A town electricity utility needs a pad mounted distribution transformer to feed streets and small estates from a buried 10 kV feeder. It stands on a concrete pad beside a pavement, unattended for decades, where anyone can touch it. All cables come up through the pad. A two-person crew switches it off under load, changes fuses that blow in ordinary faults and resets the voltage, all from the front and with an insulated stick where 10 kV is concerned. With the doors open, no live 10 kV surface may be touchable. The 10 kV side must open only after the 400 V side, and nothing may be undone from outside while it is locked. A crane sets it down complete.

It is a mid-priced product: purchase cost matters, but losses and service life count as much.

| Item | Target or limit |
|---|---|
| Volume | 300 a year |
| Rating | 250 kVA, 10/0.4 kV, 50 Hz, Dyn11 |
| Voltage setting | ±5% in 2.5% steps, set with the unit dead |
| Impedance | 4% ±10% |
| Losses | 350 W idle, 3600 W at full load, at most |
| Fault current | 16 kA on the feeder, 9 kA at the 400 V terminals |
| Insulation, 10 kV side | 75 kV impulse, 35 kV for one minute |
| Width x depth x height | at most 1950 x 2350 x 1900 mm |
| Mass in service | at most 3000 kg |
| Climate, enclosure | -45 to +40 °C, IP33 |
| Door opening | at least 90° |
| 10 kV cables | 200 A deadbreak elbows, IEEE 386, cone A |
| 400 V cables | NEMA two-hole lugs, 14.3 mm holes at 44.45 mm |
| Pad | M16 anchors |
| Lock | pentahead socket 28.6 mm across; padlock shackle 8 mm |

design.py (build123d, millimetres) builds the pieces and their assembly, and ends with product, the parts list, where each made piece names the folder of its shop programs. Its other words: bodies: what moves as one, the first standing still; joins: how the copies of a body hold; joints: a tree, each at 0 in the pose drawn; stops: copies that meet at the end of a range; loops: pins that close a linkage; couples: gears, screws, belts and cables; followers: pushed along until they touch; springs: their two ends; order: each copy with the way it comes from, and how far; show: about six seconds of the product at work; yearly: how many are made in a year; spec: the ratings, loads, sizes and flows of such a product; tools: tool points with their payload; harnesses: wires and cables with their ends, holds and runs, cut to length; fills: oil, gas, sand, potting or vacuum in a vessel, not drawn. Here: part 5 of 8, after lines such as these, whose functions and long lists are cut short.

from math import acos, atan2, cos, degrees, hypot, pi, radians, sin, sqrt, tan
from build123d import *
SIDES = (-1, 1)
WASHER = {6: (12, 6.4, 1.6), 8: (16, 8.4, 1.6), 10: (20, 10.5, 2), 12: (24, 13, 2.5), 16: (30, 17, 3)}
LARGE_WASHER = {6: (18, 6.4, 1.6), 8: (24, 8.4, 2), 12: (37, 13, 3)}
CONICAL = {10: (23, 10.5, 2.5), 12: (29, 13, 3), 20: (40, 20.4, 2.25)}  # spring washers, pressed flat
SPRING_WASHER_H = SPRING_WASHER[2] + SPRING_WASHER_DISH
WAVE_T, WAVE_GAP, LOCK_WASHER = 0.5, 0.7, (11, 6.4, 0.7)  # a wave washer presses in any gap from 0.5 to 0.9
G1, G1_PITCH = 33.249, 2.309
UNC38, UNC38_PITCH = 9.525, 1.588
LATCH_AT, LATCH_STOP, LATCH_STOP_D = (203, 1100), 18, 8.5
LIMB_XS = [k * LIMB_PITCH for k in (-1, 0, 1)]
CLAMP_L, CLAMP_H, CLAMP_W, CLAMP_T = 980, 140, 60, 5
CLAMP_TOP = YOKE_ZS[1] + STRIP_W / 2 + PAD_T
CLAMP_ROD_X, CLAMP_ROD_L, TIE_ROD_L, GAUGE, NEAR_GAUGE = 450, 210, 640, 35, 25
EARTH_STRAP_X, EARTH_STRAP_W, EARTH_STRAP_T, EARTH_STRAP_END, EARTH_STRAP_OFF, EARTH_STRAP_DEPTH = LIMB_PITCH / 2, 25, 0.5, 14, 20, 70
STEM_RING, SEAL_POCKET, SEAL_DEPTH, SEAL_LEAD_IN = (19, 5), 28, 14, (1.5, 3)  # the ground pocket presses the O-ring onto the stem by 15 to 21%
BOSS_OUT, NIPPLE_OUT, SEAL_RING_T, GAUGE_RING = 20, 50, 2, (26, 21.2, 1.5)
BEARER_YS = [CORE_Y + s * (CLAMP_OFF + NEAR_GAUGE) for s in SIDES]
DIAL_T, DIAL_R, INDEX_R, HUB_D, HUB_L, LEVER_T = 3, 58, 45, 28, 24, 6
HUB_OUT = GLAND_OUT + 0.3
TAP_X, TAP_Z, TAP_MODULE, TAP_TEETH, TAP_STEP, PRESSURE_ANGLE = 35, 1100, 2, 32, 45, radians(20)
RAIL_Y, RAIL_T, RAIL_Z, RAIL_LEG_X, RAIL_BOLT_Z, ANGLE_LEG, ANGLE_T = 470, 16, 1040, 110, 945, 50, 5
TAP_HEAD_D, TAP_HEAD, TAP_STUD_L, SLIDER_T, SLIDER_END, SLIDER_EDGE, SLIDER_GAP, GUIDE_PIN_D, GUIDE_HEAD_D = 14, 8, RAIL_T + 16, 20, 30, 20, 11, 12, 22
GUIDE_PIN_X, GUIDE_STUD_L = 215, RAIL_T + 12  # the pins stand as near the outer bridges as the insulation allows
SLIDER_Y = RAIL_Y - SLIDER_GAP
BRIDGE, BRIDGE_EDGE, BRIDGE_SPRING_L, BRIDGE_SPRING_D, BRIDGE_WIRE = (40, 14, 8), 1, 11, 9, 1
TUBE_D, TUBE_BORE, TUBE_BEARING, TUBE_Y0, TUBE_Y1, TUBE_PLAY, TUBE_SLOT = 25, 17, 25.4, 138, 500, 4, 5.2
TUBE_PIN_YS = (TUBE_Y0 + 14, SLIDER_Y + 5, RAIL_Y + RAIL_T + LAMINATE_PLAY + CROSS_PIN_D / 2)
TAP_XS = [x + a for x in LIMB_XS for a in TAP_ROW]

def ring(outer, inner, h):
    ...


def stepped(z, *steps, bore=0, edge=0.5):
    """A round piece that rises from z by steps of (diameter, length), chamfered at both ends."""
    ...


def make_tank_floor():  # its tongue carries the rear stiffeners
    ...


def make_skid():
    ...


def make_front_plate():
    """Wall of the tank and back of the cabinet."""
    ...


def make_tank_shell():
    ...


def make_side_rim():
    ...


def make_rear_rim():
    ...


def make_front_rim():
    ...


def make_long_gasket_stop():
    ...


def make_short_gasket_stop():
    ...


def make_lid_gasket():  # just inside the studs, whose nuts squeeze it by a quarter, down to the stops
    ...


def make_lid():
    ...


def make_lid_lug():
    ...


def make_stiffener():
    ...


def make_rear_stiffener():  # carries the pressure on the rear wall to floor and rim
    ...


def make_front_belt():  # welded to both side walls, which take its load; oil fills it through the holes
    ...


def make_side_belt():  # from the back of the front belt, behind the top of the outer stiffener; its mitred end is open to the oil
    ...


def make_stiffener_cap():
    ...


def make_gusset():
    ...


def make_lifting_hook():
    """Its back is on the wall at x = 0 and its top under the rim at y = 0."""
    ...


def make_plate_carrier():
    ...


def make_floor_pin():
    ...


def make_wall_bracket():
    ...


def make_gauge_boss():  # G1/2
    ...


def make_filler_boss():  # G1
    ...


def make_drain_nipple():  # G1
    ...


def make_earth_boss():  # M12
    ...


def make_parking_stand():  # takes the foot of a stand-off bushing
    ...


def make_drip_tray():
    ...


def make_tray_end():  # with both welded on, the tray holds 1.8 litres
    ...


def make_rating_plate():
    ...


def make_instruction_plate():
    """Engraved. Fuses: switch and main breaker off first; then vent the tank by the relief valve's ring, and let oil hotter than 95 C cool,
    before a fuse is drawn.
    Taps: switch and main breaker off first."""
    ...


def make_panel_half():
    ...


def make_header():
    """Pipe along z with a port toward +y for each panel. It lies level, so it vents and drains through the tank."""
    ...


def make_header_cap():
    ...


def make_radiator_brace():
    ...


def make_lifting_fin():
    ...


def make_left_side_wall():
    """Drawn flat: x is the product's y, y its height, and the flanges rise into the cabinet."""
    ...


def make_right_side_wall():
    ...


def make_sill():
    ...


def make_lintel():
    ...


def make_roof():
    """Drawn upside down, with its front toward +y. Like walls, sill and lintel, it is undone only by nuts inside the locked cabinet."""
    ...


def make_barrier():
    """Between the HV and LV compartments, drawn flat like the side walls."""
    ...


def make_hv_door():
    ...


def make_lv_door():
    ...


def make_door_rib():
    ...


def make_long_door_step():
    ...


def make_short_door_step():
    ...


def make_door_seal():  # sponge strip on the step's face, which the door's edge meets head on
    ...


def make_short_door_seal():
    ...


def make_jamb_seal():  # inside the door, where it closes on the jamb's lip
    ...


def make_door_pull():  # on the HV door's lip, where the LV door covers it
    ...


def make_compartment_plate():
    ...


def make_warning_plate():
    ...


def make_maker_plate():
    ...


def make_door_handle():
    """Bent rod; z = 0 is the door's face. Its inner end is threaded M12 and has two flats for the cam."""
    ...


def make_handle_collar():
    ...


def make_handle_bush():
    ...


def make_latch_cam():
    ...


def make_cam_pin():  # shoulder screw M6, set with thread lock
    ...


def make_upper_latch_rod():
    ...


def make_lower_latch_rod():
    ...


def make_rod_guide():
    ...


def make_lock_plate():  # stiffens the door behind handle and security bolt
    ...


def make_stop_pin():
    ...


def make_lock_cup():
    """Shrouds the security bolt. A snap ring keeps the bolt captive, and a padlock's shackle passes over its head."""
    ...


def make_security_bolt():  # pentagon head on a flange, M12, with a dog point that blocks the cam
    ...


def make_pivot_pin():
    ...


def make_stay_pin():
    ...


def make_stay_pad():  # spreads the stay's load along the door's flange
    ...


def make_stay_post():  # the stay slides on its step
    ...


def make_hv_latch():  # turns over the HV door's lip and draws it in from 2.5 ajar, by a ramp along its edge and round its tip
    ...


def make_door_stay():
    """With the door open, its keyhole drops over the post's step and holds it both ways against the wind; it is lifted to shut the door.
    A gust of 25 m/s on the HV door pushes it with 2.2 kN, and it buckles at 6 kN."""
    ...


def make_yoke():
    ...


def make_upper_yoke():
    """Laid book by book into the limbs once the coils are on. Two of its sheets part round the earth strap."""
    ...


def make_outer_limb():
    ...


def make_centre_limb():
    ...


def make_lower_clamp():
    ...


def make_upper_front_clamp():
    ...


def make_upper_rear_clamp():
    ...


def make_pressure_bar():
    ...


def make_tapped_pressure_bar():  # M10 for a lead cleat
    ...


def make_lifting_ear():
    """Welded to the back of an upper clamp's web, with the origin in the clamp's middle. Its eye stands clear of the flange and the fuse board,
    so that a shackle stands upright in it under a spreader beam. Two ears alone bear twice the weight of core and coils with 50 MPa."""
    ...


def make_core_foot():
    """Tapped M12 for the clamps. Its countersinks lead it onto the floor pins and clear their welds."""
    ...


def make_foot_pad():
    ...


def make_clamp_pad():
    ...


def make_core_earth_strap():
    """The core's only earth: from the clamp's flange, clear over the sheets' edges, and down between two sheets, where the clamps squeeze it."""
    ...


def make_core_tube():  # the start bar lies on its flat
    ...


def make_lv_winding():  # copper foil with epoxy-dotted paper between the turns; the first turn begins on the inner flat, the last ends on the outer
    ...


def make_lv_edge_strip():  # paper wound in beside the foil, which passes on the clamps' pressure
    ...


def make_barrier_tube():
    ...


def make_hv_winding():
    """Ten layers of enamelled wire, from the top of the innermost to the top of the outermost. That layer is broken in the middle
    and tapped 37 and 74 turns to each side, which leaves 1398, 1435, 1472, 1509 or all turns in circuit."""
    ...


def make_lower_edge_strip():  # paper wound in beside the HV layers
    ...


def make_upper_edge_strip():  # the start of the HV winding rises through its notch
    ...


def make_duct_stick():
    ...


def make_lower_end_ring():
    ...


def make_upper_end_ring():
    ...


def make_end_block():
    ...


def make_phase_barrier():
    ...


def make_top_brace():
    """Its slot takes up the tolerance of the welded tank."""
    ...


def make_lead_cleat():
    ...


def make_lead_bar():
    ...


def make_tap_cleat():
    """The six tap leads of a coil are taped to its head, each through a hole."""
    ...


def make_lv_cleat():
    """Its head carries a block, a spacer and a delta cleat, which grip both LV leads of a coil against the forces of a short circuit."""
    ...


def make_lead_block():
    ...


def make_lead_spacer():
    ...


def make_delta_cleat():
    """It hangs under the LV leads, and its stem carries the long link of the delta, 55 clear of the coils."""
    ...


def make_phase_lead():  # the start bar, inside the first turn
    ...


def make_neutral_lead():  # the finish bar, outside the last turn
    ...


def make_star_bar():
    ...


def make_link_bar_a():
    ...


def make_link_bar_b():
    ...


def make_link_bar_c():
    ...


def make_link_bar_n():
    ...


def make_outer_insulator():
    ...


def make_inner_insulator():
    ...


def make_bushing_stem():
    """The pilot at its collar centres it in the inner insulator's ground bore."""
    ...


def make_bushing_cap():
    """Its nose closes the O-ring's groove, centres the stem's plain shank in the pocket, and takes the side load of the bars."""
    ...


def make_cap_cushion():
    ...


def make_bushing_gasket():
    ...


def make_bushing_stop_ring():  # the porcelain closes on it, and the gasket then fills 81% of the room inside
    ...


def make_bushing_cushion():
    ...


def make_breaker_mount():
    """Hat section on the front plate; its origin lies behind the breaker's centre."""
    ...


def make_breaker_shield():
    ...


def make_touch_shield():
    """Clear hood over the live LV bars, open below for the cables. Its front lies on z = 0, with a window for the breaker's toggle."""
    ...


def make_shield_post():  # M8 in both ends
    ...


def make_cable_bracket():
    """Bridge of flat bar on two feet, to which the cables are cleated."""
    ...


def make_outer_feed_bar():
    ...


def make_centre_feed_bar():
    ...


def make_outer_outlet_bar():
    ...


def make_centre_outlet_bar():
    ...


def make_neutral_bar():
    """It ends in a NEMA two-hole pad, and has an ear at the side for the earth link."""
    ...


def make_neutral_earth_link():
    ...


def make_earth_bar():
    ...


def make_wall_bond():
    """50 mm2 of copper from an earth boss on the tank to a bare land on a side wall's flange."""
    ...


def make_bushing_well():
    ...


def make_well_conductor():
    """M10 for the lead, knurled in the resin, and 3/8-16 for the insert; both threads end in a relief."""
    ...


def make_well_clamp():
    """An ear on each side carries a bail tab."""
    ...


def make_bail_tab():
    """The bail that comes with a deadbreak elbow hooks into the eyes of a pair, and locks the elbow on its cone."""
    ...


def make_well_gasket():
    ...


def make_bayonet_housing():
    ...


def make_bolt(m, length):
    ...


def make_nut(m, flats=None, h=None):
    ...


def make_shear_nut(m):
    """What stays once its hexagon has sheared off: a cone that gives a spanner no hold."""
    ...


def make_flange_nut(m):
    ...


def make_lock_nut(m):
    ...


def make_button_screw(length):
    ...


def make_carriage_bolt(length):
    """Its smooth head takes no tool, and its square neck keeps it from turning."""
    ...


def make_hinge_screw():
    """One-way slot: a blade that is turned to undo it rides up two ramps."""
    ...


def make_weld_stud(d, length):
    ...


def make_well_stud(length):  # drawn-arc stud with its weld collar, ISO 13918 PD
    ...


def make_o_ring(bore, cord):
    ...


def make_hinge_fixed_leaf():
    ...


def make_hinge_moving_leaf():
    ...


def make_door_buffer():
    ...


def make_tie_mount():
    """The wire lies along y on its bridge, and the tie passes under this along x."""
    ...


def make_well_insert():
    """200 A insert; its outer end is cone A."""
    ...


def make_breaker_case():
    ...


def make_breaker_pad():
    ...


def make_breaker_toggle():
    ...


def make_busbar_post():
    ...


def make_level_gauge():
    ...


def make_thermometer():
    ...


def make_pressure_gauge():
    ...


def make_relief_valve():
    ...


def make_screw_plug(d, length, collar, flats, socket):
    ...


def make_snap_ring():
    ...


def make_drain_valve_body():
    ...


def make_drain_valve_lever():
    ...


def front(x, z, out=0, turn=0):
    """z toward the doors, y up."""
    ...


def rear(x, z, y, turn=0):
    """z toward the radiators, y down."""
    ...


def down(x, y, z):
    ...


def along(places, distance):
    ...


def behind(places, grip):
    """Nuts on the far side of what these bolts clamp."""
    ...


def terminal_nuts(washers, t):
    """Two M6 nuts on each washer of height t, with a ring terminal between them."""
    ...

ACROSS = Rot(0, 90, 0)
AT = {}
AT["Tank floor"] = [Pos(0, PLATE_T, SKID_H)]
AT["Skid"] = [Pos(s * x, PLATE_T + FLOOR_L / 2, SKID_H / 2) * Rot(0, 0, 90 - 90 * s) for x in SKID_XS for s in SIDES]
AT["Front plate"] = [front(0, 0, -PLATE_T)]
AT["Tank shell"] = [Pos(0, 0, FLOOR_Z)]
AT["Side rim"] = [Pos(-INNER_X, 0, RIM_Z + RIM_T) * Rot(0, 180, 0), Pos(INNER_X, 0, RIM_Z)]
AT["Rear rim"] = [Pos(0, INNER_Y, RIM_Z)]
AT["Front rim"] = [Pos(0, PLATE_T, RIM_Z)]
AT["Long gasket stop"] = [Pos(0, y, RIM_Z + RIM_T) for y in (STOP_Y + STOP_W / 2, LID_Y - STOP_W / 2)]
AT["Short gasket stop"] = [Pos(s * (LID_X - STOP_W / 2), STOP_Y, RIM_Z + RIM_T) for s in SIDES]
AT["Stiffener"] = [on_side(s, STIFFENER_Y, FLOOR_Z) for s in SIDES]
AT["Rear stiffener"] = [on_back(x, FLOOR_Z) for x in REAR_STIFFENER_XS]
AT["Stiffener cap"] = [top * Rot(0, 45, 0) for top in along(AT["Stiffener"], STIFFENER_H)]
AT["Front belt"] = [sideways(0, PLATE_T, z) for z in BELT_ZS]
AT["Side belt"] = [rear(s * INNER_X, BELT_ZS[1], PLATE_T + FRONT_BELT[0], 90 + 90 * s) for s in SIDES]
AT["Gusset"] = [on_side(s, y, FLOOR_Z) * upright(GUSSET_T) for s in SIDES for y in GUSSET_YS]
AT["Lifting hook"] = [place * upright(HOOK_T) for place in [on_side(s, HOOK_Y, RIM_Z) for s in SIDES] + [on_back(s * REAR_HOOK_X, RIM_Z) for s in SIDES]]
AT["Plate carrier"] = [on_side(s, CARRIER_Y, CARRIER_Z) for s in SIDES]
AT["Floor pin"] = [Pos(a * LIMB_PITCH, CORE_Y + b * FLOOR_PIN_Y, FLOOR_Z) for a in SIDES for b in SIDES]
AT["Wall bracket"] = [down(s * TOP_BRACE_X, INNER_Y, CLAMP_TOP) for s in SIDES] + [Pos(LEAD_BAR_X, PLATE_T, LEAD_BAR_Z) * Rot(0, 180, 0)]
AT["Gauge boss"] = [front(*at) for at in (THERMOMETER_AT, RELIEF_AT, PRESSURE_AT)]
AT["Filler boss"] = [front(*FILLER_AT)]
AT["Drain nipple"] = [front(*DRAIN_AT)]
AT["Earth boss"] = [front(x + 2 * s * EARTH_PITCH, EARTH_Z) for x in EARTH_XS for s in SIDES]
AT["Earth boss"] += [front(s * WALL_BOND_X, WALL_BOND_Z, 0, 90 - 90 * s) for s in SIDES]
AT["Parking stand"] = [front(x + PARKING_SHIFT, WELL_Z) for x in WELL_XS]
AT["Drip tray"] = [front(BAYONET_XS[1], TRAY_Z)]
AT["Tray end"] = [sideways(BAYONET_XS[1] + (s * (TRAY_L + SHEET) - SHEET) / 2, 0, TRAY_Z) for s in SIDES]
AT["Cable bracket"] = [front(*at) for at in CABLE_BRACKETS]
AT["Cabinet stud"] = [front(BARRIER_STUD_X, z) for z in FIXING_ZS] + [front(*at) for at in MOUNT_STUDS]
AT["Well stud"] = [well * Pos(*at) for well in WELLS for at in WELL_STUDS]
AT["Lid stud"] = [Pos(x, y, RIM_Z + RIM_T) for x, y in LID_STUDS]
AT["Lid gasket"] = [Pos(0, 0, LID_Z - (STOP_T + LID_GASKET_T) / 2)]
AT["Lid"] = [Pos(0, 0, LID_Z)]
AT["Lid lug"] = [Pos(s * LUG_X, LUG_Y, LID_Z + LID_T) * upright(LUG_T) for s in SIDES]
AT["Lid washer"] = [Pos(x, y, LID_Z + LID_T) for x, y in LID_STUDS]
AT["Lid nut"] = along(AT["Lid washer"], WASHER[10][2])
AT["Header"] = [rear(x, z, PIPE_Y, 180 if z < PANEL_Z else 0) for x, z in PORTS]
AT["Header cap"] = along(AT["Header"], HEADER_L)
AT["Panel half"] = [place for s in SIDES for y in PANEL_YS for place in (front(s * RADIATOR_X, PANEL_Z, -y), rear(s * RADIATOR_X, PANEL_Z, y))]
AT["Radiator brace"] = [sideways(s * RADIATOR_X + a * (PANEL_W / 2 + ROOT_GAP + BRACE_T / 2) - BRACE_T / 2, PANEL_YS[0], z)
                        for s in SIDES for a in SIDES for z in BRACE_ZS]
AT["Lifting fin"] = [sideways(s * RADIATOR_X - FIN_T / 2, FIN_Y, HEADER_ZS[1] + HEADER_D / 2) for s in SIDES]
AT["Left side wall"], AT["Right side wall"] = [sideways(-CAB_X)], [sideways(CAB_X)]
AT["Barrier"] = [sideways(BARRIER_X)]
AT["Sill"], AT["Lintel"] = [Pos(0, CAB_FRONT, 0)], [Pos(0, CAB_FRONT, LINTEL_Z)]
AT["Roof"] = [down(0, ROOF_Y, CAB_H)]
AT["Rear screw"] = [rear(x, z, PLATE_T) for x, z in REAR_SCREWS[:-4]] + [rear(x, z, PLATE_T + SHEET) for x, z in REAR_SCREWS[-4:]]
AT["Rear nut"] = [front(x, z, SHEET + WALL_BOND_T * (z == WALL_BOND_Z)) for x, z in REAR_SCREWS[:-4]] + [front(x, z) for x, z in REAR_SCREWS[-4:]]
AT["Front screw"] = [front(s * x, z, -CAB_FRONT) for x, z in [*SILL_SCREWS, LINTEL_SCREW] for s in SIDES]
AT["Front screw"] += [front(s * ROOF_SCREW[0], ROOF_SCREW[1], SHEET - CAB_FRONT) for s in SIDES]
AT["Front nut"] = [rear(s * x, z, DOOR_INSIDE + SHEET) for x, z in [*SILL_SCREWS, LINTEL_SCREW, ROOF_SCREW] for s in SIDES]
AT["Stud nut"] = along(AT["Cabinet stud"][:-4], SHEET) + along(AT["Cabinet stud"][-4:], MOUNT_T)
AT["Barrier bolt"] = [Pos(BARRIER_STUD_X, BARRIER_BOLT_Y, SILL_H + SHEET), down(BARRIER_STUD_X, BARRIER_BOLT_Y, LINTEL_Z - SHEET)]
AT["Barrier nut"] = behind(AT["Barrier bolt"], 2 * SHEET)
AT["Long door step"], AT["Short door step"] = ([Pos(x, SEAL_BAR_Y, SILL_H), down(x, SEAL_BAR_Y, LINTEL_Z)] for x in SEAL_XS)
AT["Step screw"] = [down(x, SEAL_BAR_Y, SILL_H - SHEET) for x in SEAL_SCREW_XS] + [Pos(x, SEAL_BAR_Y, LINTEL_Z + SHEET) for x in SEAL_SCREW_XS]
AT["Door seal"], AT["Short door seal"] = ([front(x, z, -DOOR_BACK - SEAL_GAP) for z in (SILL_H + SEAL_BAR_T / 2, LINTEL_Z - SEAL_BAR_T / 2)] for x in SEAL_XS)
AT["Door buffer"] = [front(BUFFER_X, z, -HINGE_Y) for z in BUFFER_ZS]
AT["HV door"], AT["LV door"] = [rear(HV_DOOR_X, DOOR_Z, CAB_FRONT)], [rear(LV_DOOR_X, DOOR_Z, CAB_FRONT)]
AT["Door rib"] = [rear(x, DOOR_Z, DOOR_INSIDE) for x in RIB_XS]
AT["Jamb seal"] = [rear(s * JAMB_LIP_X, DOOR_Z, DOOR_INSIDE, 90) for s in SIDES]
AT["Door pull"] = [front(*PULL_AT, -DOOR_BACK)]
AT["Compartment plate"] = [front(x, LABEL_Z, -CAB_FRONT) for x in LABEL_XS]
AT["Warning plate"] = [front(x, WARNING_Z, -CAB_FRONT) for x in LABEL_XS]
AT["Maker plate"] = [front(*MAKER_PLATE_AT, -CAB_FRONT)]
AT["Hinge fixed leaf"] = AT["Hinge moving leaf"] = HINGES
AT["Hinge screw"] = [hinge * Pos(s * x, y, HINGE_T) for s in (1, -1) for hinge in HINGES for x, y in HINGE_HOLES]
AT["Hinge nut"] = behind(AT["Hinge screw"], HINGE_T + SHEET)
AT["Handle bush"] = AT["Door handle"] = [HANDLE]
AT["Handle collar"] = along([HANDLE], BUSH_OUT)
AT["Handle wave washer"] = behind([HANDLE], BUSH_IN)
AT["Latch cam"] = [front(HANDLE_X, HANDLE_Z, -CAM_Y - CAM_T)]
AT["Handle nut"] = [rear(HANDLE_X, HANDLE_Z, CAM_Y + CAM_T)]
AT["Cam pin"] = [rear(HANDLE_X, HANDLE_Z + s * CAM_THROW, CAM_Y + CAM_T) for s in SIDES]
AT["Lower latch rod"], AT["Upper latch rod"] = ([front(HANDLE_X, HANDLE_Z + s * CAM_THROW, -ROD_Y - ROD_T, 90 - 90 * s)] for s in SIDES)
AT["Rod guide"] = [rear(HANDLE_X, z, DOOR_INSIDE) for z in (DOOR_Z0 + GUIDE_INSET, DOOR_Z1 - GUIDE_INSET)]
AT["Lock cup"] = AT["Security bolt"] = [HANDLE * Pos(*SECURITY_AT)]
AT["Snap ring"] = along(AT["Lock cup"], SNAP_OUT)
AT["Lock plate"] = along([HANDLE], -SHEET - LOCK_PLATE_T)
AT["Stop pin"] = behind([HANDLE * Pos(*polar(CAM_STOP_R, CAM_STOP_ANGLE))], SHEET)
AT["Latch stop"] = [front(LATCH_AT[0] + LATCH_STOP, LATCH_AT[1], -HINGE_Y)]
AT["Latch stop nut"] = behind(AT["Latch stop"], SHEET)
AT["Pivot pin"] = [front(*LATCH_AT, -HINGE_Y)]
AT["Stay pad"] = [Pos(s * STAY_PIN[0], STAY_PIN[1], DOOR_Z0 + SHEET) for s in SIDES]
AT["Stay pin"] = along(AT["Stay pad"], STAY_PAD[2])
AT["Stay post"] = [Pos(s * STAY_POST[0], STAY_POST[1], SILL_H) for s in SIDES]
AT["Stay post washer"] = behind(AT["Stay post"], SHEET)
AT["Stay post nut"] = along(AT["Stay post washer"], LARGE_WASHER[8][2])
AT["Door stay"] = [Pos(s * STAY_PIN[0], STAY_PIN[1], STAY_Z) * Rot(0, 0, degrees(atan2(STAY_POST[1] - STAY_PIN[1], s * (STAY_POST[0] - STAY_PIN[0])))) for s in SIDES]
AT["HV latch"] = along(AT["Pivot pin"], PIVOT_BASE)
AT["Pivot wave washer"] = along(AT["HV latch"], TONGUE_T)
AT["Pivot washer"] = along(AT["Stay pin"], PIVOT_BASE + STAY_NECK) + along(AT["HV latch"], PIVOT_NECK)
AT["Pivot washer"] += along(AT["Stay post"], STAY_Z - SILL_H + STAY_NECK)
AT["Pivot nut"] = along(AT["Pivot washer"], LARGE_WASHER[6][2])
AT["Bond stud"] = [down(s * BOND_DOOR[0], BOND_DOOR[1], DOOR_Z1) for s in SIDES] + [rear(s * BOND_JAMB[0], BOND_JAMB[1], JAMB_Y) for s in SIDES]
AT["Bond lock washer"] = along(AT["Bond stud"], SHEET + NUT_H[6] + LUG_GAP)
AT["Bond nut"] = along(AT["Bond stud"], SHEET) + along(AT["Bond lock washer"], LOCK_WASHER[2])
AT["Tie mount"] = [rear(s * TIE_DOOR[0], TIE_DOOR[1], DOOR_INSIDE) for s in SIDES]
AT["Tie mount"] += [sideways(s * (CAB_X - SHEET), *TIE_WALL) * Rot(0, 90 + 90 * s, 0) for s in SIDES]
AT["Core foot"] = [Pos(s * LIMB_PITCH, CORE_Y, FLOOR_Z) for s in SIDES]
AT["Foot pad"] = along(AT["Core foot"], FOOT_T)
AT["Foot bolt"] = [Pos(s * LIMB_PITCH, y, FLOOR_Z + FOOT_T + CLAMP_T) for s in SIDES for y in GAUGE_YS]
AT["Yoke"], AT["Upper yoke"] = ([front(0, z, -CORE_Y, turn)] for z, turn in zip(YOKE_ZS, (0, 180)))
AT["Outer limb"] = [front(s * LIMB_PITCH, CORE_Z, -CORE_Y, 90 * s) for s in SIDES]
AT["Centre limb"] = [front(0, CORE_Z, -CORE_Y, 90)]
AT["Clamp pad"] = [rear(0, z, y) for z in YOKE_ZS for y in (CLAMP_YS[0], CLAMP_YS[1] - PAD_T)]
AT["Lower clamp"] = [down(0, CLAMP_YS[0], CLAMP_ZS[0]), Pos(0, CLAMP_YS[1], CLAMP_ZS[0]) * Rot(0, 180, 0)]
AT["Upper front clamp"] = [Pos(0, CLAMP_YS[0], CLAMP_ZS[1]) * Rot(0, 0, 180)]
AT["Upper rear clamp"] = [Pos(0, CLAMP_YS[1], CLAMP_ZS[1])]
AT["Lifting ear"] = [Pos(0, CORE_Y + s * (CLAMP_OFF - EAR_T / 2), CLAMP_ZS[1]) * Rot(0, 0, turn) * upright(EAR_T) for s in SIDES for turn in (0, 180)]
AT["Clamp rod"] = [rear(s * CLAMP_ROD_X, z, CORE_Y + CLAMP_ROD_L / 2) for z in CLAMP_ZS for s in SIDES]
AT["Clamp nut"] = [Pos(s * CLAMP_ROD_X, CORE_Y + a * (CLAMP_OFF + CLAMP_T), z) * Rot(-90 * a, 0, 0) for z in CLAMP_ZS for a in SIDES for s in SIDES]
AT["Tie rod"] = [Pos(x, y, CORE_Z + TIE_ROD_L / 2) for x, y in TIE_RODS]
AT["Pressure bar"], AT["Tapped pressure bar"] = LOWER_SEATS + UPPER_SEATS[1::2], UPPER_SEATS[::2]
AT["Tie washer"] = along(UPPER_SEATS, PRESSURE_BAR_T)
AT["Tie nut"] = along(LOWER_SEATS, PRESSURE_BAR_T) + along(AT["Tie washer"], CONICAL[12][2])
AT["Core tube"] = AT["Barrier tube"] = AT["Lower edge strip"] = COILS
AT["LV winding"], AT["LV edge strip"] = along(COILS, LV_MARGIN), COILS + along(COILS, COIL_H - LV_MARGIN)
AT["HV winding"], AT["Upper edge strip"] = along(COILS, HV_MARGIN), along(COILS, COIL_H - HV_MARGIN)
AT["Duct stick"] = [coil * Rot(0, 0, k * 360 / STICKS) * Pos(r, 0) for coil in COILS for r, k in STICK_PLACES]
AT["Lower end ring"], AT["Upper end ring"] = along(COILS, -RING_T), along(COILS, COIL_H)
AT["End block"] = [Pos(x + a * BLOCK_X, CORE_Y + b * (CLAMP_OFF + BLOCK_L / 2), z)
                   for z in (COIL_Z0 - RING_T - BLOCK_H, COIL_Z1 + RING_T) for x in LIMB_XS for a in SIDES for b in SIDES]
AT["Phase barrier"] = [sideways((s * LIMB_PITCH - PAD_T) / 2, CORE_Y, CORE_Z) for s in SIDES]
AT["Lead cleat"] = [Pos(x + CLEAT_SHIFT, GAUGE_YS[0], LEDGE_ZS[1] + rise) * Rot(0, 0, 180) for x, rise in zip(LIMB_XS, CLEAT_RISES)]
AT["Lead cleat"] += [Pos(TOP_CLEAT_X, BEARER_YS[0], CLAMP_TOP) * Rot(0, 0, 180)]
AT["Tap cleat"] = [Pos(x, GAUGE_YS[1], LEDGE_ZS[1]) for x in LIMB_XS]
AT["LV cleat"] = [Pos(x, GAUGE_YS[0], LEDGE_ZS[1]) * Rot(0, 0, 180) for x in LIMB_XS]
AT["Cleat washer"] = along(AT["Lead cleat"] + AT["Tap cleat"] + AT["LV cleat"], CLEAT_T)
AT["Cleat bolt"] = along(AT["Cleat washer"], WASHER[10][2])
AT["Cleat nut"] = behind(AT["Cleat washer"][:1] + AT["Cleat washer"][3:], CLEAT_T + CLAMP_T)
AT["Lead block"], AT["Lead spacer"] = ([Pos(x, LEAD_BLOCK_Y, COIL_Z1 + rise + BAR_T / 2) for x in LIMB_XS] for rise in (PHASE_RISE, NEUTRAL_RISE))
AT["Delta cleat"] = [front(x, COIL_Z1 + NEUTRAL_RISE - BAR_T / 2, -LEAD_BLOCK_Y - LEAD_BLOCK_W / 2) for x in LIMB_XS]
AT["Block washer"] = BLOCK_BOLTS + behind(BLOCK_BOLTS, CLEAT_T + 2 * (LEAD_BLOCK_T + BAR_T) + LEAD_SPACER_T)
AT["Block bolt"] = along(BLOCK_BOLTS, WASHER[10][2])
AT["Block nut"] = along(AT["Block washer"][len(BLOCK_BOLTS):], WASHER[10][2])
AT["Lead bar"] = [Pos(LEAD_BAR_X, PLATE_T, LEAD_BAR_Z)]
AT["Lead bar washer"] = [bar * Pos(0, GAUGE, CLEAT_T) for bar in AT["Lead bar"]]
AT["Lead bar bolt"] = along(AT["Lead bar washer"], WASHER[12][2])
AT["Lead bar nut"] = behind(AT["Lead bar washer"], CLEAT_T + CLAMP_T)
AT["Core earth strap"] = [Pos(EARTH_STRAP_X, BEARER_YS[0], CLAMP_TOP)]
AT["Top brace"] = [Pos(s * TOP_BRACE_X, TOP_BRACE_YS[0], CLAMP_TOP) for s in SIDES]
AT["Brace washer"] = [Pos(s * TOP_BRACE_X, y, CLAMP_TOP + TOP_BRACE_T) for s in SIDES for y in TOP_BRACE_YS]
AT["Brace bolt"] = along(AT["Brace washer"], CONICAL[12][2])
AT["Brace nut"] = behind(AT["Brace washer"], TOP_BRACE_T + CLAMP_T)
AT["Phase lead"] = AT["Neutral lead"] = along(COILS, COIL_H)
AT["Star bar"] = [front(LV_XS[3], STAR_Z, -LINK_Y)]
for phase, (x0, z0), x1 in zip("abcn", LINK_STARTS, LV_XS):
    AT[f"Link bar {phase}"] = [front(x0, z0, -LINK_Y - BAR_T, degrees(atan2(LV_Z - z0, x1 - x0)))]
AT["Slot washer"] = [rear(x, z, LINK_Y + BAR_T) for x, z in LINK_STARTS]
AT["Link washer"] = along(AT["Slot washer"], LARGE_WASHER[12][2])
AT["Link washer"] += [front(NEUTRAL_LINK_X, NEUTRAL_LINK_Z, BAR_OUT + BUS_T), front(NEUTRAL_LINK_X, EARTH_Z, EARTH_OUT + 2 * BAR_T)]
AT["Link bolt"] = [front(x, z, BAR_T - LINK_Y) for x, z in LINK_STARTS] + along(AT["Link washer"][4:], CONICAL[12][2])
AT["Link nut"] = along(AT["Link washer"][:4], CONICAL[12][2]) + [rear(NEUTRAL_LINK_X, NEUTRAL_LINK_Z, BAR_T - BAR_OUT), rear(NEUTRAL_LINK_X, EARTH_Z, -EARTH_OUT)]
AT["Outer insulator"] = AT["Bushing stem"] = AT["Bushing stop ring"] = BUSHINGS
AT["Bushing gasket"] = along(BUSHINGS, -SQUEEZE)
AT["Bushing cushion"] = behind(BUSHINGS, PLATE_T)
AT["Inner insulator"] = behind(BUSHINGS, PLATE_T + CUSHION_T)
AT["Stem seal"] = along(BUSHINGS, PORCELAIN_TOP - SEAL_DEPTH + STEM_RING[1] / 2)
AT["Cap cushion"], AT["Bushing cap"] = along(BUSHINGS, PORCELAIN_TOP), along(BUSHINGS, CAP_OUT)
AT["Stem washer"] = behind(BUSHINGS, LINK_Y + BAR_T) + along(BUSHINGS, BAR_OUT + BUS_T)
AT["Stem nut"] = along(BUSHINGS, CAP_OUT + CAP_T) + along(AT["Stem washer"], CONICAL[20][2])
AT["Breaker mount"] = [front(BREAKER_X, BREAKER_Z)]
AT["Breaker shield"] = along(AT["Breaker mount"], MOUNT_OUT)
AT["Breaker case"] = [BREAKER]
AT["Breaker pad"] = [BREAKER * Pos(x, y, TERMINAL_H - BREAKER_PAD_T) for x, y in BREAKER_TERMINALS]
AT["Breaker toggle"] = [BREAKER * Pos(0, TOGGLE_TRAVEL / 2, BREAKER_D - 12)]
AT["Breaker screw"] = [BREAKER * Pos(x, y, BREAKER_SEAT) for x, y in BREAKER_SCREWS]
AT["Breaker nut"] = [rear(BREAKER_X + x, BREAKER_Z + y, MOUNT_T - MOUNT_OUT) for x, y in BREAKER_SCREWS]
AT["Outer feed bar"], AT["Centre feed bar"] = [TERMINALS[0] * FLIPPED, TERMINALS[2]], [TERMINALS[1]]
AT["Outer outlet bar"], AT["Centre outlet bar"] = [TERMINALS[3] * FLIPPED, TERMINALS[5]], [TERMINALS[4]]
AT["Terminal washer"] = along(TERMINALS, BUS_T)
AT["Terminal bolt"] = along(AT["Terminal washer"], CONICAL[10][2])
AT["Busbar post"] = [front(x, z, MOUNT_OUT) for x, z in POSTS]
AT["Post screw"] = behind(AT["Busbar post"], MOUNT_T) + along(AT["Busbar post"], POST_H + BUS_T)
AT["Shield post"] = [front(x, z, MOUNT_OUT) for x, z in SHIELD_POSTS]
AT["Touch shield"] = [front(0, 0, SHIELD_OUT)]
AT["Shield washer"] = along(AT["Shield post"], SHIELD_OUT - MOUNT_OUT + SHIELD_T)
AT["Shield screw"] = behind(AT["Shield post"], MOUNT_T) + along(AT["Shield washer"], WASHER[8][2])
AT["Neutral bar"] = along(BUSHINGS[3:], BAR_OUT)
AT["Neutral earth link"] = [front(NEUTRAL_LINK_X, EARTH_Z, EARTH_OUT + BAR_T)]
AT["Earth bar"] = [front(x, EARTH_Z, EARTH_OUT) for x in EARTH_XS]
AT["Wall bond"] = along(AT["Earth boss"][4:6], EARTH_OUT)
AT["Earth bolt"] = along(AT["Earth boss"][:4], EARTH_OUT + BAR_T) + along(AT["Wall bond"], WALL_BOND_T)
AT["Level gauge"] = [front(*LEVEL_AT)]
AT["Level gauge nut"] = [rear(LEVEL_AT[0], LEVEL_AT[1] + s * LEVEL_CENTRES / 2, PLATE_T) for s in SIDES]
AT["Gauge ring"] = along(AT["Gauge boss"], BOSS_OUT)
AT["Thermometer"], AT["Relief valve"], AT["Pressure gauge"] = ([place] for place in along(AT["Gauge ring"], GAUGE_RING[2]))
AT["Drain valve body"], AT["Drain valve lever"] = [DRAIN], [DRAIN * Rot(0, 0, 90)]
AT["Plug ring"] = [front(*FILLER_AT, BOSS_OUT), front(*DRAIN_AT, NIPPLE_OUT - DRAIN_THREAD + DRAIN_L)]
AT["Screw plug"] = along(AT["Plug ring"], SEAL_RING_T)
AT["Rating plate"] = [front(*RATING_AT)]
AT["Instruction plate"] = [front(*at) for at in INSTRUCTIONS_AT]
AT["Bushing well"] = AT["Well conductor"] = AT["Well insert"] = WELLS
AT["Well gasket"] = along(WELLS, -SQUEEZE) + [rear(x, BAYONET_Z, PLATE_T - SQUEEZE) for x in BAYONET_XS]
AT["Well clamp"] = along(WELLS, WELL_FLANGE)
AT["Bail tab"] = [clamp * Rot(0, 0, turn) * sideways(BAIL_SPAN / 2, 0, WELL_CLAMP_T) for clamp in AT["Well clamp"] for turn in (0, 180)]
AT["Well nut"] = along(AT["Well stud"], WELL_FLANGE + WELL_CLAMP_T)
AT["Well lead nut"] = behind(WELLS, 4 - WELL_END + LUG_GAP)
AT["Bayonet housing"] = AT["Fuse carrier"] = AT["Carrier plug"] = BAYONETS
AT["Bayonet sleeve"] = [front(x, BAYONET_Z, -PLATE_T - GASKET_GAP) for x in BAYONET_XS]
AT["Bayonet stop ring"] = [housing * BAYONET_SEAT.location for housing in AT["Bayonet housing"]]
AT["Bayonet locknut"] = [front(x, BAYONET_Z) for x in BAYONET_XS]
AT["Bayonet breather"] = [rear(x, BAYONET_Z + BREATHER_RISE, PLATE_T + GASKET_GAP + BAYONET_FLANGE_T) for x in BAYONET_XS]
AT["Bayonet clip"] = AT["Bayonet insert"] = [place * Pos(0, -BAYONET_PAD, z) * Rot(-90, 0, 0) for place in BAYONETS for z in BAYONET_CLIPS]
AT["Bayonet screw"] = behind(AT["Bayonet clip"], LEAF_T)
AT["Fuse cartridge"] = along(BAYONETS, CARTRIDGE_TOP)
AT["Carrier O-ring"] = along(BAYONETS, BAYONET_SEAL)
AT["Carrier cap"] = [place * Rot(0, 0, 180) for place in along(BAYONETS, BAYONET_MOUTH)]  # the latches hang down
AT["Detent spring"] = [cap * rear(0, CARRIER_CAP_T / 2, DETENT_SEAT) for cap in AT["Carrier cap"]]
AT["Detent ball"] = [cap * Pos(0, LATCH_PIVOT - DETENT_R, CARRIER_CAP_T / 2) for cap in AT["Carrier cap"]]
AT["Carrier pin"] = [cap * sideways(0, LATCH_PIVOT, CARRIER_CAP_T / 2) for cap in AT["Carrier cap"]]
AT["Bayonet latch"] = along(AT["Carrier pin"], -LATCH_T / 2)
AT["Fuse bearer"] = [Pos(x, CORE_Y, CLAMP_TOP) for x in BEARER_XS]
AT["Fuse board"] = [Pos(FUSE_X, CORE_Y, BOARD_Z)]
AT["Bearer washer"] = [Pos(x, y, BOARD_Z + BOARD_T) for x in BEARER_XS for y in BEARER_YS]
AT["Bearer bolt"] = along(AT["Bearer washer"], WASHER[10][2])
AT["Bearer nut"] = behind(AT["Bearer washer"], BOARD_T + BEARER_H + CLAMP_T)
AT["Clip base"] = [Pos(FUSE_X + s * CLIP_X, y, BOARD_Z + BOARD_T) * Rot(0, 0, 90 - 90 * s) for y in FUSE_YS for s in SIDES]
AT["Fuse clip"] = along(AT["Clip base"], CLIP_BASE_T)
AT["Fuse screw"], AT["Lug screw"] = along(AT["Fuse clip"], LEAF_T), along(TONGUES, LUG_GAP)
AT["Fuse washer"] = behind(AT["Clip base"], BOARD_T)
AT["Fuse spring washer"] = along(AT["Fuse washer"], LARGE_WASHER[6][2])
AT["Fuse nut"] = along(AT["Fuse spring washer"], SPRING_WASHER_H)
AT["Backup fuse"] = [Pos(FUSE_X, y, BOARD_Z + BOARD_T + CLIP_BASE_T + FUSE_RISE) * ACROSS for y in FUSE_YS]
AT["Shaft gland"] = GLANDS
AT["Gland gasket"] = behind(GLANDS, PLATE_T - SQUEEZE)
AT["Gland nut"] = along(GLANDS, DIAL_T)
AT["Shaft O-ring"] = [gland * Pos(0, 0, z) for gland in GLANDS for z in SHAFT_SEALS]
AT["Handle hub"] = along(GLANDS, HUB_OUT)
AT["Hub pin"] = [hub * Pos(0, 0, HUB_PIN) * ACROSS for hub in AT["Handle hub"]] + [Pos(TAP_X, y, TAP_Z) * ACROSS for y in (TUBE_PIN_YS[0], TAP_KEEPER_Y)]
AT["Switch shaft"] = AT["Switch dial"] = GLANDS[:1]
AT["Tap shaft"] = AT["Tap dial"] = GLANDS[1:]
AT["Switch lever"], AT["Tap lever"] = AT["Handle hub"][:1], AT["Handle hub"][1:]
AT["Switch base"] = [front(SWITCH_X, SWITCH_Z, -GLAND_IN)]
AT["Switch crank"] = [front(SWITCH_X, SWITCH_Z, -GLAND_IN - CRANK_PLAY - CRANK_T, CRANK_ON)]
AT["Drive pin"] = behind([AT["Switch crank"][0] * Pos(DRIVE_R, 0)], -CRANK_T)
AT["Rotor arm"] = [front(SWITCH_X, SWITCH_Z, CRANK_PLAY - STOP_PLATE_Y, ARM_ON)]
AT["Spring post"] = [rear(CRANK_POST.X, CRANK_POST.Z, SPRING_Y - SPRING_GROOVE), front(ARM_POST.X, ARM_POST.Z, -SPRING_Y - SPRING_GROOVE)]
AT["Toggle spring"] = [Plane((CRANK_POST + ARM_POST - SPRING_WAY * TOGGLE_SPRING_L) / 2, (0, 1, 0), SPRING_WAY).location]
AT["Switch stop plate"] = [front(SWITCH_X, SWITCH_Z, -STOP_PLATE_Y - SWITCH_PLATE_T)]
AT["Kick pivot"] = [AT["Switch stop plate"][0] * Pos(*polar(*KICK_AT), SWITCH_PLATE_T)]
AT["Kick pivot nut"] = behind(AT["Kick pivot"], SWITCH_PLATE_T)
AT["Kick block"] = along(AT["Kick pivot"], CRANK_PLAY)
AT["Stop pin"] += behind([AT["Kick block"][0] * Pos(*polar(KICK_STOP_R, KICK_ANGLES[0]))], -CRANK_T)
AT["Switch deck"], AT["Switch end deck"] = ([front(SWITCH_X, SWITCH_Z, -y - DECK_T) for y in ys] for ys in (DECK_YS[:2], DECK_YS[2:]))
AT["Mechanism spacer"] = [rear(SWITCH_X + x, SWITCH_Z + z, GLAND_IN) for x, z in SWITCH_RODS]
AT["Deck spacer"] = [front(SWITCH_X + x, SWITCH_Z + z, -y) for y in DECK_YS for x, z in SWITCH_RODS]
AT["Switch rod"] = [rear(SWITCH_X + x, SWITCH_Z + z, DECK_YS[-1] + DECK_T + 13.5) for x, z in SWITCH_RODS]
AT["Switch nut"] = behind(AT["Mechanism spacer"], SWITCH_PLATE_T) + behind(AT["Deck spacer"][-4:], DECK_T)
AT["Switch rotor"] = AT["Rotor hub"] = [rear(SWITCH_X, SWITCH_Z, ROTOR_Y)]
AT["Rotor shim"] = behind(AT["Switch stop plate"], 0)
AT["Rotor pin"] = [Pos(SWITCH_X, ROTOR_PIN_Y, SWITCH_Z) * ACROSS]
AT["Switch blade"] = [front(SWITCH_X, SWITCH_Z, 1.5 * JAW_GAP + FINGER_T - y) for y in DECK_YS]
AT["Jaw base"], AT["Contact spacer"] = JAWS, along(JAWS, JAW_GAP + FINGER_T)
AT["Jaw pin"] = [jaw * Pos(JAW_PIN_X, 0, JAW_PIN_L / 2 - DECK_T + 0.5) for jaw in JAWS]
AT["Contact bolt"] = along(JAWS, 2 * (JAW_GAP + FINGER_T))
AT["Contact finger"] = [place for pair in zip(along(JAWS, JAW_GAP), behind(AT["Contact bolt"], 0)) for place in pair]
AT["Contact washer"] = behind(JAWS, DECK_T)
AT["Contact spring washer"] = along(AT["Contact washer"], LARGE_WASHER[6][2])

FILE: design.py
AT["Contact nut"] = terminal_nuts(AT["Contact spring washer"], SPRING_WASHER_H)
AT["Tap rail"] = [front(0, RAIL_Z, -RAIL_Y - RAIL_T)]
AT["Rail bracket"] = [Pos(s * RAIL_LEG_X, RAIL_Y + RAIL_T + ANGLE_T, CLAMP_TOP) * Rot(0, 0, 180) for s in SIDES]
AT["Rail bolt"] = [Pos(s * RAIL_LEG_X, BEARER_YS[1], CLAMP_TOP + ANGLE_T) for s in SIDES] + along(AT["Core earth strap"], EARTH_STRAP_T)
AT["Rail nut"] = [down(place.position.X, place.position.Y, CLAMP_TOP - CLAMP_T) for place in AT["Rail bolt"]]
AT["Rail bolt"] += [rear(s * RAIL_LEG_X, RAIL_BOLT_Z, RAIL_Y + RAIL_T + ANGLE_T) for s in SIDES]
AT["Rail washer"] = behind(AT["Rail bolt"][3:], RAIL_T + ANGLE_T)
AT["Rail nut"] += along(AT["Rail washer"], WASHER[10][2])
AT["Tap contact"] = [front(x, RAIL_Z, -RAIL_Y) for x in TAP_XS]
AT["Tap washer"] = behind(AT["Tap contact"], RAIL_T)
AT["Tap nut"] = terminal_nuts(AT["Tap washer"], WASHER[6][2])
AT["Tap slider"] = [front(0, RAIL_Z, -SLIDER_Y)]
AT["Tap bridge"] = [front(x, RAIL_Z, TAP_HEAD - RAIL_Y) for x in LIMB_XS]
AT["Bridge spring"] = along(AT["Tap bridge"], BRIDGE[2])
AT["Slider pin"] = AT["Slider spacer"] = [front(s * GUIDE_PIN_X, RAIL_Z, -RAIL_Y) for s in SIDES]
AT["Slider washer"] = behind(AT["Slider pin"], RAIL_T)
AT["Slider nut"] = along(AT["Slider washer"], WASHER[8][2])
AT["Tap tube"], AT["Tap pinion"] = [rear(TAP_X, TAP_Z, TUBE_Y0)], [rear(TAP_X, TAP_Z, SLIDER_Y)]
AT["Pinion pin"] = [Pos(TAP_X, y, TAP_Z) * ACROSS for y in TUBE_PIN_YS[1:]]
AT["Index plunger body"] = AT["Index plunger pin"] = [front(TAP_X, TAP_Z + INDEX_R, HUB_OUT + LEVER_T)]
AT["Plunger nut"] = behind(AT["Index plunger body"], LEVER_T)


def placed(name, piece):
    return [place * piece for place in AT[name]]


if __name__ == "__main__":
    assembly = Compound(children=[
        *placed("Tank floor", make_tank_floor()),  # Tank floor
        *placed("Skid", make_skid()),  # Skid
        *placed("Front plate", make_front_plate()),  # Front plate
        *placed("Tank shell", make_tank_shell()),  # Tank shell
        *placed("Side rim", make_side_rim()),  # Side rim
        *placed("Rear rim", make_rear_rim()),  # Rear rim
        *placed("Front rim", make_front_rim()),  # Front rim
        *placed("Long gasket stop", make_long_gasket_stop()),  # Long gasket stop
        *placed("Short gasket stop", make_short_gasket_stop()),  # Short gasket stop
        *placed("Stiffener", make_stiffener()),  # Stiffener
        *placed("Rear stiffener", make_rear_stiffener()),  # Rear stiffener
        *placed("Front belt", make_front_belt()),  # Front belt
        *placed("Side belt", make_side_belt()),  # Side belt
        *placed("Stiffener cap", make_stiffener_cap()),  # Stiffener cap
        *placed("Gusset", make_gusset()),  # Gusset
        *placed("Lifting hook", make_lifting_hook()),  # Lifting hook
        *placed("Plate carrier", make_plate_carrier()),  # Plate carrier
        *placed("Floor pin", make_floor_pin()),  # Floor pin
        *placed("Wall bracket", make_wall_bracket()),  # Wall bracket
        *placed("Gauge boss", make_gauge_boss()),  # Gauge boss
        *placed("Filler boss", make_filler_boss()),  # Filler boss
        *placed("Drain nipple", make_drain_nipple()),  # Drain nipple
        *placed("Earth boss", make_earth_boss()),  # Earth boss
        *placed("Parking stand", make_parking_stand()),  # Parking stand
        *placed("Drip tray", make_drip_tray()),  # Drip tray
        *placed("Tray end", make_tray_end()),  # Tray end
        *placed("Cable bracket", make_cable_bracket()),  # Cable bracket
        *placed("Cabinet stud", make_weld_stud(8, 20)),  # Cabinet stud
        *placed("Well stud", make_well_stud(32)),  # Well stud
        *placed("Lid stud", make_weld_stud(10, 30)),  # Lid stud
        *placed("Lid gasket", make_lid_gasket()),  # Lid gasket
        *placed("Lid", make_lid()),  # Lid
        *placed("Lid lug", make_lid_lug()),  # Lid lug
        *placed("Lid washer", ring(*WASHER[10])),  # Lid washer
        *placed("Lid nut", make_shear_nut(10)),  # Lid nut
        *placed("Header", make_header()),  # Header
        *placed("Header cap", make_header_cap()),  # Header cap
        *placed("Panel half", make_panel_half()),  # Panel half
        *placed("Radiator brace", make_radiator_brace()),  # Radiator brace
        *placed("Lifting fin", make_lifting_fin()),  # Lifting fin

        *placed("Left side wall", make_left_side_wall()),  # Left side wall
        *placed("Right side wall", make_right_side_wall()),  # Right side wall
        *placed("Barrier", make_barrier()),  # Barrier
        *placed("Sill", make_sill()),  # Sill
        *placed("Lintel", make_lintel()),  # Lintel
        *placed("Roof", make_roof()),  # Roof
        *placed("Rear screw", make_carriage_bolt(20)),  # Rear screw
        *placed("Rear nut", make_flange_nut(8)),  # Rear nut
        *placed("Stud nut", make_flange_nut(8)),  # Stud nut
        *placed("Front screw", make_carriage_bolt(16)),  # Front screw
        *placed("Front nut", make_flange_nut(8)),  # Front nut
        *placed("Barrier bolt", make_bolt(8, 16)),  # Barrier bolt
        *placed("Barrier nut", make_nut(8)),  # Barrier nut
        *placed("Door buffer", make_door_buffer()),  # Door buffer
        *placed("Door seal", make_door_seal()),  # Door seal
        *placed("Short door seal", make_short_door_seal()),  # Short door seal
        *placed("Jamb seal", make_jamb_seal()),  # Jamb seal
        *placed("Long door step", make_long_door_step()),  # Long door step
        *placed("Short door step", make_short_door_step()),  # Short door step
        *placed("Step screw", stepped(-8, (6, 8), (10, 6))),  # Step screw
        *placed("HV door", make_hv_door()),  # HV door
        *placed("LV door", make_lv_door()),  # LV door
        *placed("Door rib", make_door_rib()),  # Door rib
        *placed("Door pull", make_door_pull()),  # Door pull
        *placed("Compartment plate", make_compartment_plate()),  # Compartment plate
        *placed("Warning plate", make_warning_plate()),  # Warning plate
        *placed("Maker plate", make_maker_plate()),  # Maker plate
        *placed("Hinge fixed leaf", make_hinge_fixed_leaf()),  # Hinge fixed leaf
        *placed("Hinge moving leaf", make_hinge_moving_leaf()),  # Hinge moving leaf
        *placed("Hinge screw", make_hinge_screw()),  # Hinge screw
        *placed("Hinge nut", make_nut(4)),  # Hinge nut
        *placed("Handle bush", make_handle_bush()),  # Handle bush
        *placed("Door handle", make_door_handle()),  # Door handle
        *placed("Handle collar", make_handle_collar()),  # Handle collar
        *placed("Handle wave washer", ring(*WASHER[12][:2], WAVE_T)),  # Handle wave washer
        *placed("Latch cam", make_latch_cam()),  # Latch cam
        *placed("Handle nut", make_lock_nut(12)),  # Handle nut
        *placed("Cam pin", make_cam_pin()),  # Cam pin
        *placed("Lower latch rod", make_lower_latch_rod()),  # Lower latch rod
        *placed("Upper latch rod", make_upper_latch_rod()),  # Upper latch rod
        *placed("Rod guide", make_rod_guide()),  # Rod guide
        *placed("Lock cup", make_lock_cup()),  # Lock cup
        *placed("Security bolt", make_security_bolt()),  # Security bolt
        *placed("Snap ring", make_snap_ring()),  # Snap ring
        *placed("Lock plate", make_lock_plate()),  # Lock plate
        *placed("Stop pin", make_stop_pin()),  # Stop pin
        *placed("Latch stop", stepped(-10, (5, 10), (LATCH_STOP_D, 5))),  # Latch stop
        *placed("Latch stop nut", make_nut(5)),  # Latch stop nut
        *placed("Pivot pin", make_pivot_pin()),  # Pivot pin
        *placed("Stay pad", make_stay_pad()),  # Stay pad
        *placed("Stay pin", make_stay_pin()),  # Stay pin
        *placed("Stay post", make_stay_post()),  # Stay post
        *placed("Stay post washer", ring(*LARGE_WASHER[8])),  # Stay post washer
        *placed("Stay post nut", make_nut(8)),  # Stay post nut
        *placed("Door stay", make_door_stay()),  # Door stay
        *placed("HV latch", make_hv_latch()),  # HV latch
        *placed("Pivot wave washer", ring(*WASHER[8][:2], WAVE_T)),  # Pivot wave washer
        *placed("Pivot washer", ring(*LARGE_WASHER[6])),  # Pivot washer
        *placed("Pivot nut", make_lock_nut(6)),  # Pivot nut
        *placed("Bond stud", stepped(0, (6, 16))),  # Bond stud
        *placed("Bond lock washer", ring(*LOCK_WASHER)),  # Bond lock washer
        *placed("Bond nut", make_nut(6)),  # Bond nut
        *placed("Tie mount", make_tie_mount()),  # Tie mount
        *placed("Core foot", make_core_foot()),  # Core foot
        *placed("Foot pad", make_foot_pad()),  # Foot pad
        *placed("Foot bolt", make_bolt(12, 20)),  # Foot bolt
        *placed("Yoke", make_yoke()),  # Yoke
        *placed("Upper yoke", make_upper_yoke()),  # Upper yoke
        *placed("Outer limb", make_outer_limb()),  # Outer limb
        *placed("Centre limb", make_centre_limb()),  # Centre limb
        *placed("Clamp pad", make_clamp_pad()),  # Clamp pad
        *placed("Lower clamp", make_lower_clamp()),  # Lower clamp
        *placed("Upper front clamp", make_upper_front_clamp()),  # Upper front clamp
        *placed("Upper rear clamp", make_upper_rear_clamp()),  # Upper rear clamp
        *placed("Lifting ear", make_lifting_ear()),  # Lifting ear
        *placed("Pressure bar", make_pressure_bar()),  # Pressure bar
        *placed("Tapped pressure bar", make_tapped_pressure_bar()),  # Tapped pressure bar
        *placed("Clamp rod", stepped(-CLAMP_ROD_L, (16, CLAMP_ROD_L))),  # Clamp rod
        *placed("Clamp nut", make_nut(16)),  # Clamp nut
        *placed("Tie rod", stepped(-TIE_ROD_L, (12, TIE_ROD_L))),  # Tie rod
        *placed("Tie washer", ring(*CONICAL[12])),  # Tie washer
        *placed("Tie nut", make_nut(12)),  # Tie nut
        *placed("Core tube", make_core_tube()),  # Core tube
        *placed("LV winding", make_lv_winding()),  # LV winding
        *placed("LV edge strip", make_lv_edge_strip()),  # LV edge strip
        *placed("Barrier tube", make_barrier_tube()),  # Barrier tube
        *placed("HV winding", make_hv_winding()),  # HV winding
        *placed("Lower edge strip", make_lower_edge_strip()),  # Lower edge strip
        *placed("Upper edge strip", make_upper_edge_strip()),  # Upper edge strip
        *placed("Duct stick", make_duct_stick()),  # Duct stick
        *placed("Lower end ring", make_lower_end_ring()),  # Lower end ring
        *placed("Upper end ring", make_upper_end_ring()),  # Upper end ring
        *placed("End block", make_end_block()),  # End block
        *placed("Phase barrier", make_phase_barrier()),  # Phase barrier
        *placed("Lead cleat", make_lead_cleat()),  # Lead cleat
        *placed("Tap cleat", make_tap_cleat()),  # Tap cleat
        *placed("LV cleat", make_lv_cleat()),  # LV cleat
        *placed("Cleat washer", ring(*WASHER[10])),  # Cleat washer
        *placed("Cleat bolt", make_bolt(10, 40)),  # Cleat bolt
        *placed("Cleat nut", make_nut(10)),  # Cleat nut
        *placed("Lead block", make_lead_block()),  # Lead block
        *placed("Lead spacer", make_lead_spacer()),  # Lead spacer
        *placed("Delta cleat", make_delta_cleat()),  # Delta cleat
        *placed("Block washer", ring(*WASHER[10])),  # Block washer
        *placed("Block bolt", make_bolt(10, 110)),  # Block bolt
        *placed("Block nut", make_nut(10)),  # Block nut
        *placed("Lead bar", make_lead_bar()),  # Lead bar
        *placed("Lead bar washer", ring(*WASHER[12])),  # Lead bar washer
        *placed("Lead bar bolt", make_bolt(12, 40)),  # Lead bar bolt
        *placed("Lead bar nut", make_nut(12)),  # Lead bar nut
        *placed("Core earth strap", make_core_earth_strap()),  # Core earth strap
        *placed("Top brace", make_top_brace()),  # Top brace
        *placed("Brace washer", ring(*CONICAL[12])),  # Brace washer
        *placed("Brace bolt", make_bolt(12, 30)),  # Brace bolt
        *placed("Brace nut", make_nut(12)),  # Brace nut
        *placed("Phase lead", make_phase_lead()),  # Phase lead
        *placed("Neutral lead", make_neutral_lead()),  # Neutral lead
        *placed("Star bar", make_star_bar()),  # Star bar
        *placed("Link bar a", make_link_bar_a()),  # Link bar a
        *placed("Link bar b", make_link_bar_b()),  # Link bar b
        *placed("Link bar c", make_link_bar_c()),  # Link bar c
        *placed("Link bar n", make_link_bar_n()),  # Link bar n
        *placed("Slot washer", ring(*LARGE_WASHER[12])),  # Slot washer
        *placed("Link washer", ring(*CONICAL[12])),  # Link washer
        *placed("Link bolt", make_bolt(12, 30)),  # Link bolt
        *placed("Link nut", make_nut(12)),  # Link nut
        *placed("Outer insulator", make_outer_insulator()),  # Outer insulator
        *placed("Inner insulator", make_inner_insulator()),  # Inner insulator
        *placed("Bushing stem", make_bushing_stem()),  # Bushing stem
        *placed("Bushing gasket", make_bushing_gasket()),  # Bushing gasket
        *placed("Bushing stop ring", make_bushing_stop_ring()),  # Bushing stop ring
        *placed("Bushing cushion", make_bushing_cushion()),  # Bushing cushion
        *placed("Stem seal", make_o_ring(*STEM_RING)),  # Stem seal
        *placed("Cap cushion", make_cap_cushion()),  # Cap cushion
        *placed("Bushing cap", make_bushing_cap()),  # Bushing cap
        *placed("Stem washer", ring(*CONICAL[20])),  # Stem washer
        *placed("Stem nut", make_nut(20)),  # Stem nut
        *placed("Breaker mount", make_breaker_mount()),  # Breaker mount
        *placed("Breaker shield", make_breaker_shield()),  # Breaker shield
        *placed("Breaker case", make_breaker_case()),  # Breaker case
        *placed("Breaker pad", make_breaker_pad()),  # Breaker pad
        *placed("Breaker toggle", make_breaker_toggle()),  # Breaker toggle
        *placed("Breaker screw", stepped(-50, (5, 50), (8.5, 5))),  # Breaker screw
        *placed("Breaker nut", make_nut(5)),  # Breaker nut
        *placed("Outer feed bar", make_outer_feed_bar()),  # Outer feed bar
        *placed("Centre feed bar", make_centre_feed_bar()),  # Centre feed bar
        *placed("Outer outlet bar", make_outer_outlet_bar()),  # Outer outlet bar
        *placed("Centre outlet bar", make_centre_outlet_bar()),  # Centre outlet bar
        *placed("Terminal washer", ring(*CONICAL[10])),  # Terminal washer
        *placed("Terminal bolt", make_bolt(10, 20)),  # Terminal bolt
        *placed("Busbar post", make_busbar_post()),  # Busbar post
        *placed("Post screw", make_bolt(8, 16)),  # Post screw
        *placed("Shield post", make_shield_post()),  # Shield post
        *placed("Touch shield", make_touch_shield()),  # Touch shield
        *placed("Shield washer", ring(*WASHER[8])),  # Shield washer
        *placed("Shield screw", make_button_screw(20)),  # Shield screw
        *placed("Neutral bar", make_neutral_bar()),  # Neutral bar
        *placed("Neutral earth link", make_neutral_earth_link()),  # Neutral earth link
        *placed("Earth bar", make_earth_bar()),  # Earth bar
        *placed("Wall bond", make_wall_bond()),  # Wall bond
        *placed("Earth bolt", make_bolt(12, 20)),  # Earth bolt
        *placed("Level gauge", make_level_gauge()),  # Level gauge
        *placed("Level gauge nut", make_nut(12)),  # Level gauge nut
        *placed("Gauge ring", ring(*GAUGE_RING)),  # Gauge ring
        *placed("Thermometer", make_thermometer()),  # Thermometer
        *placed("Pressure gauge", make_pressure_gauge()),  # Pressure gauge
        *placed("Relief valve", make_relief_valve()),  # Relief valve
        *placed("Drain valve body", make_drain_valve_body()),  # Drain valve body
        *placed("Drain valve lever", make_drain_valve_lever()),  # Drain valve lever
        *placed("Plug ring", ring(39, 33.3, SEAL_RING_T)),  # Plug ring
        *placed("Screw plug", make_screw_plug(G1, 16, (39, 5), 17, 9)),  # Screw plug
        *placed("Rating plate", make_rating_plate()),  # Rating plate
        *placed("Instruction plate", make_instruction_plate()),  # Instruction plate
        *placed("Bushing well", make_bushing_well()),  # Bushing well
        *placed("Well conductor", make_well_conductor()),  # Well conductor
        *placed("Well insert", make_well_insert()),  # Well insert
        *placed("Well gasket", make_well_gasket()),  # Well gasket
        *placed("Well clamp", make_well_clamp()),  # Well clamp
        *placed("Bail tab", make_bail_tab()),  # Bail tab
        *placed("Well nut", make_nut(UNC38, 14.3, 8.3)),  # Well nut
        *placed("Well lead nut", make_nut(10)),  # Well lead nut
        *placed("Bayonet housing", make_bayonet_housing()),  # Bayonet housing
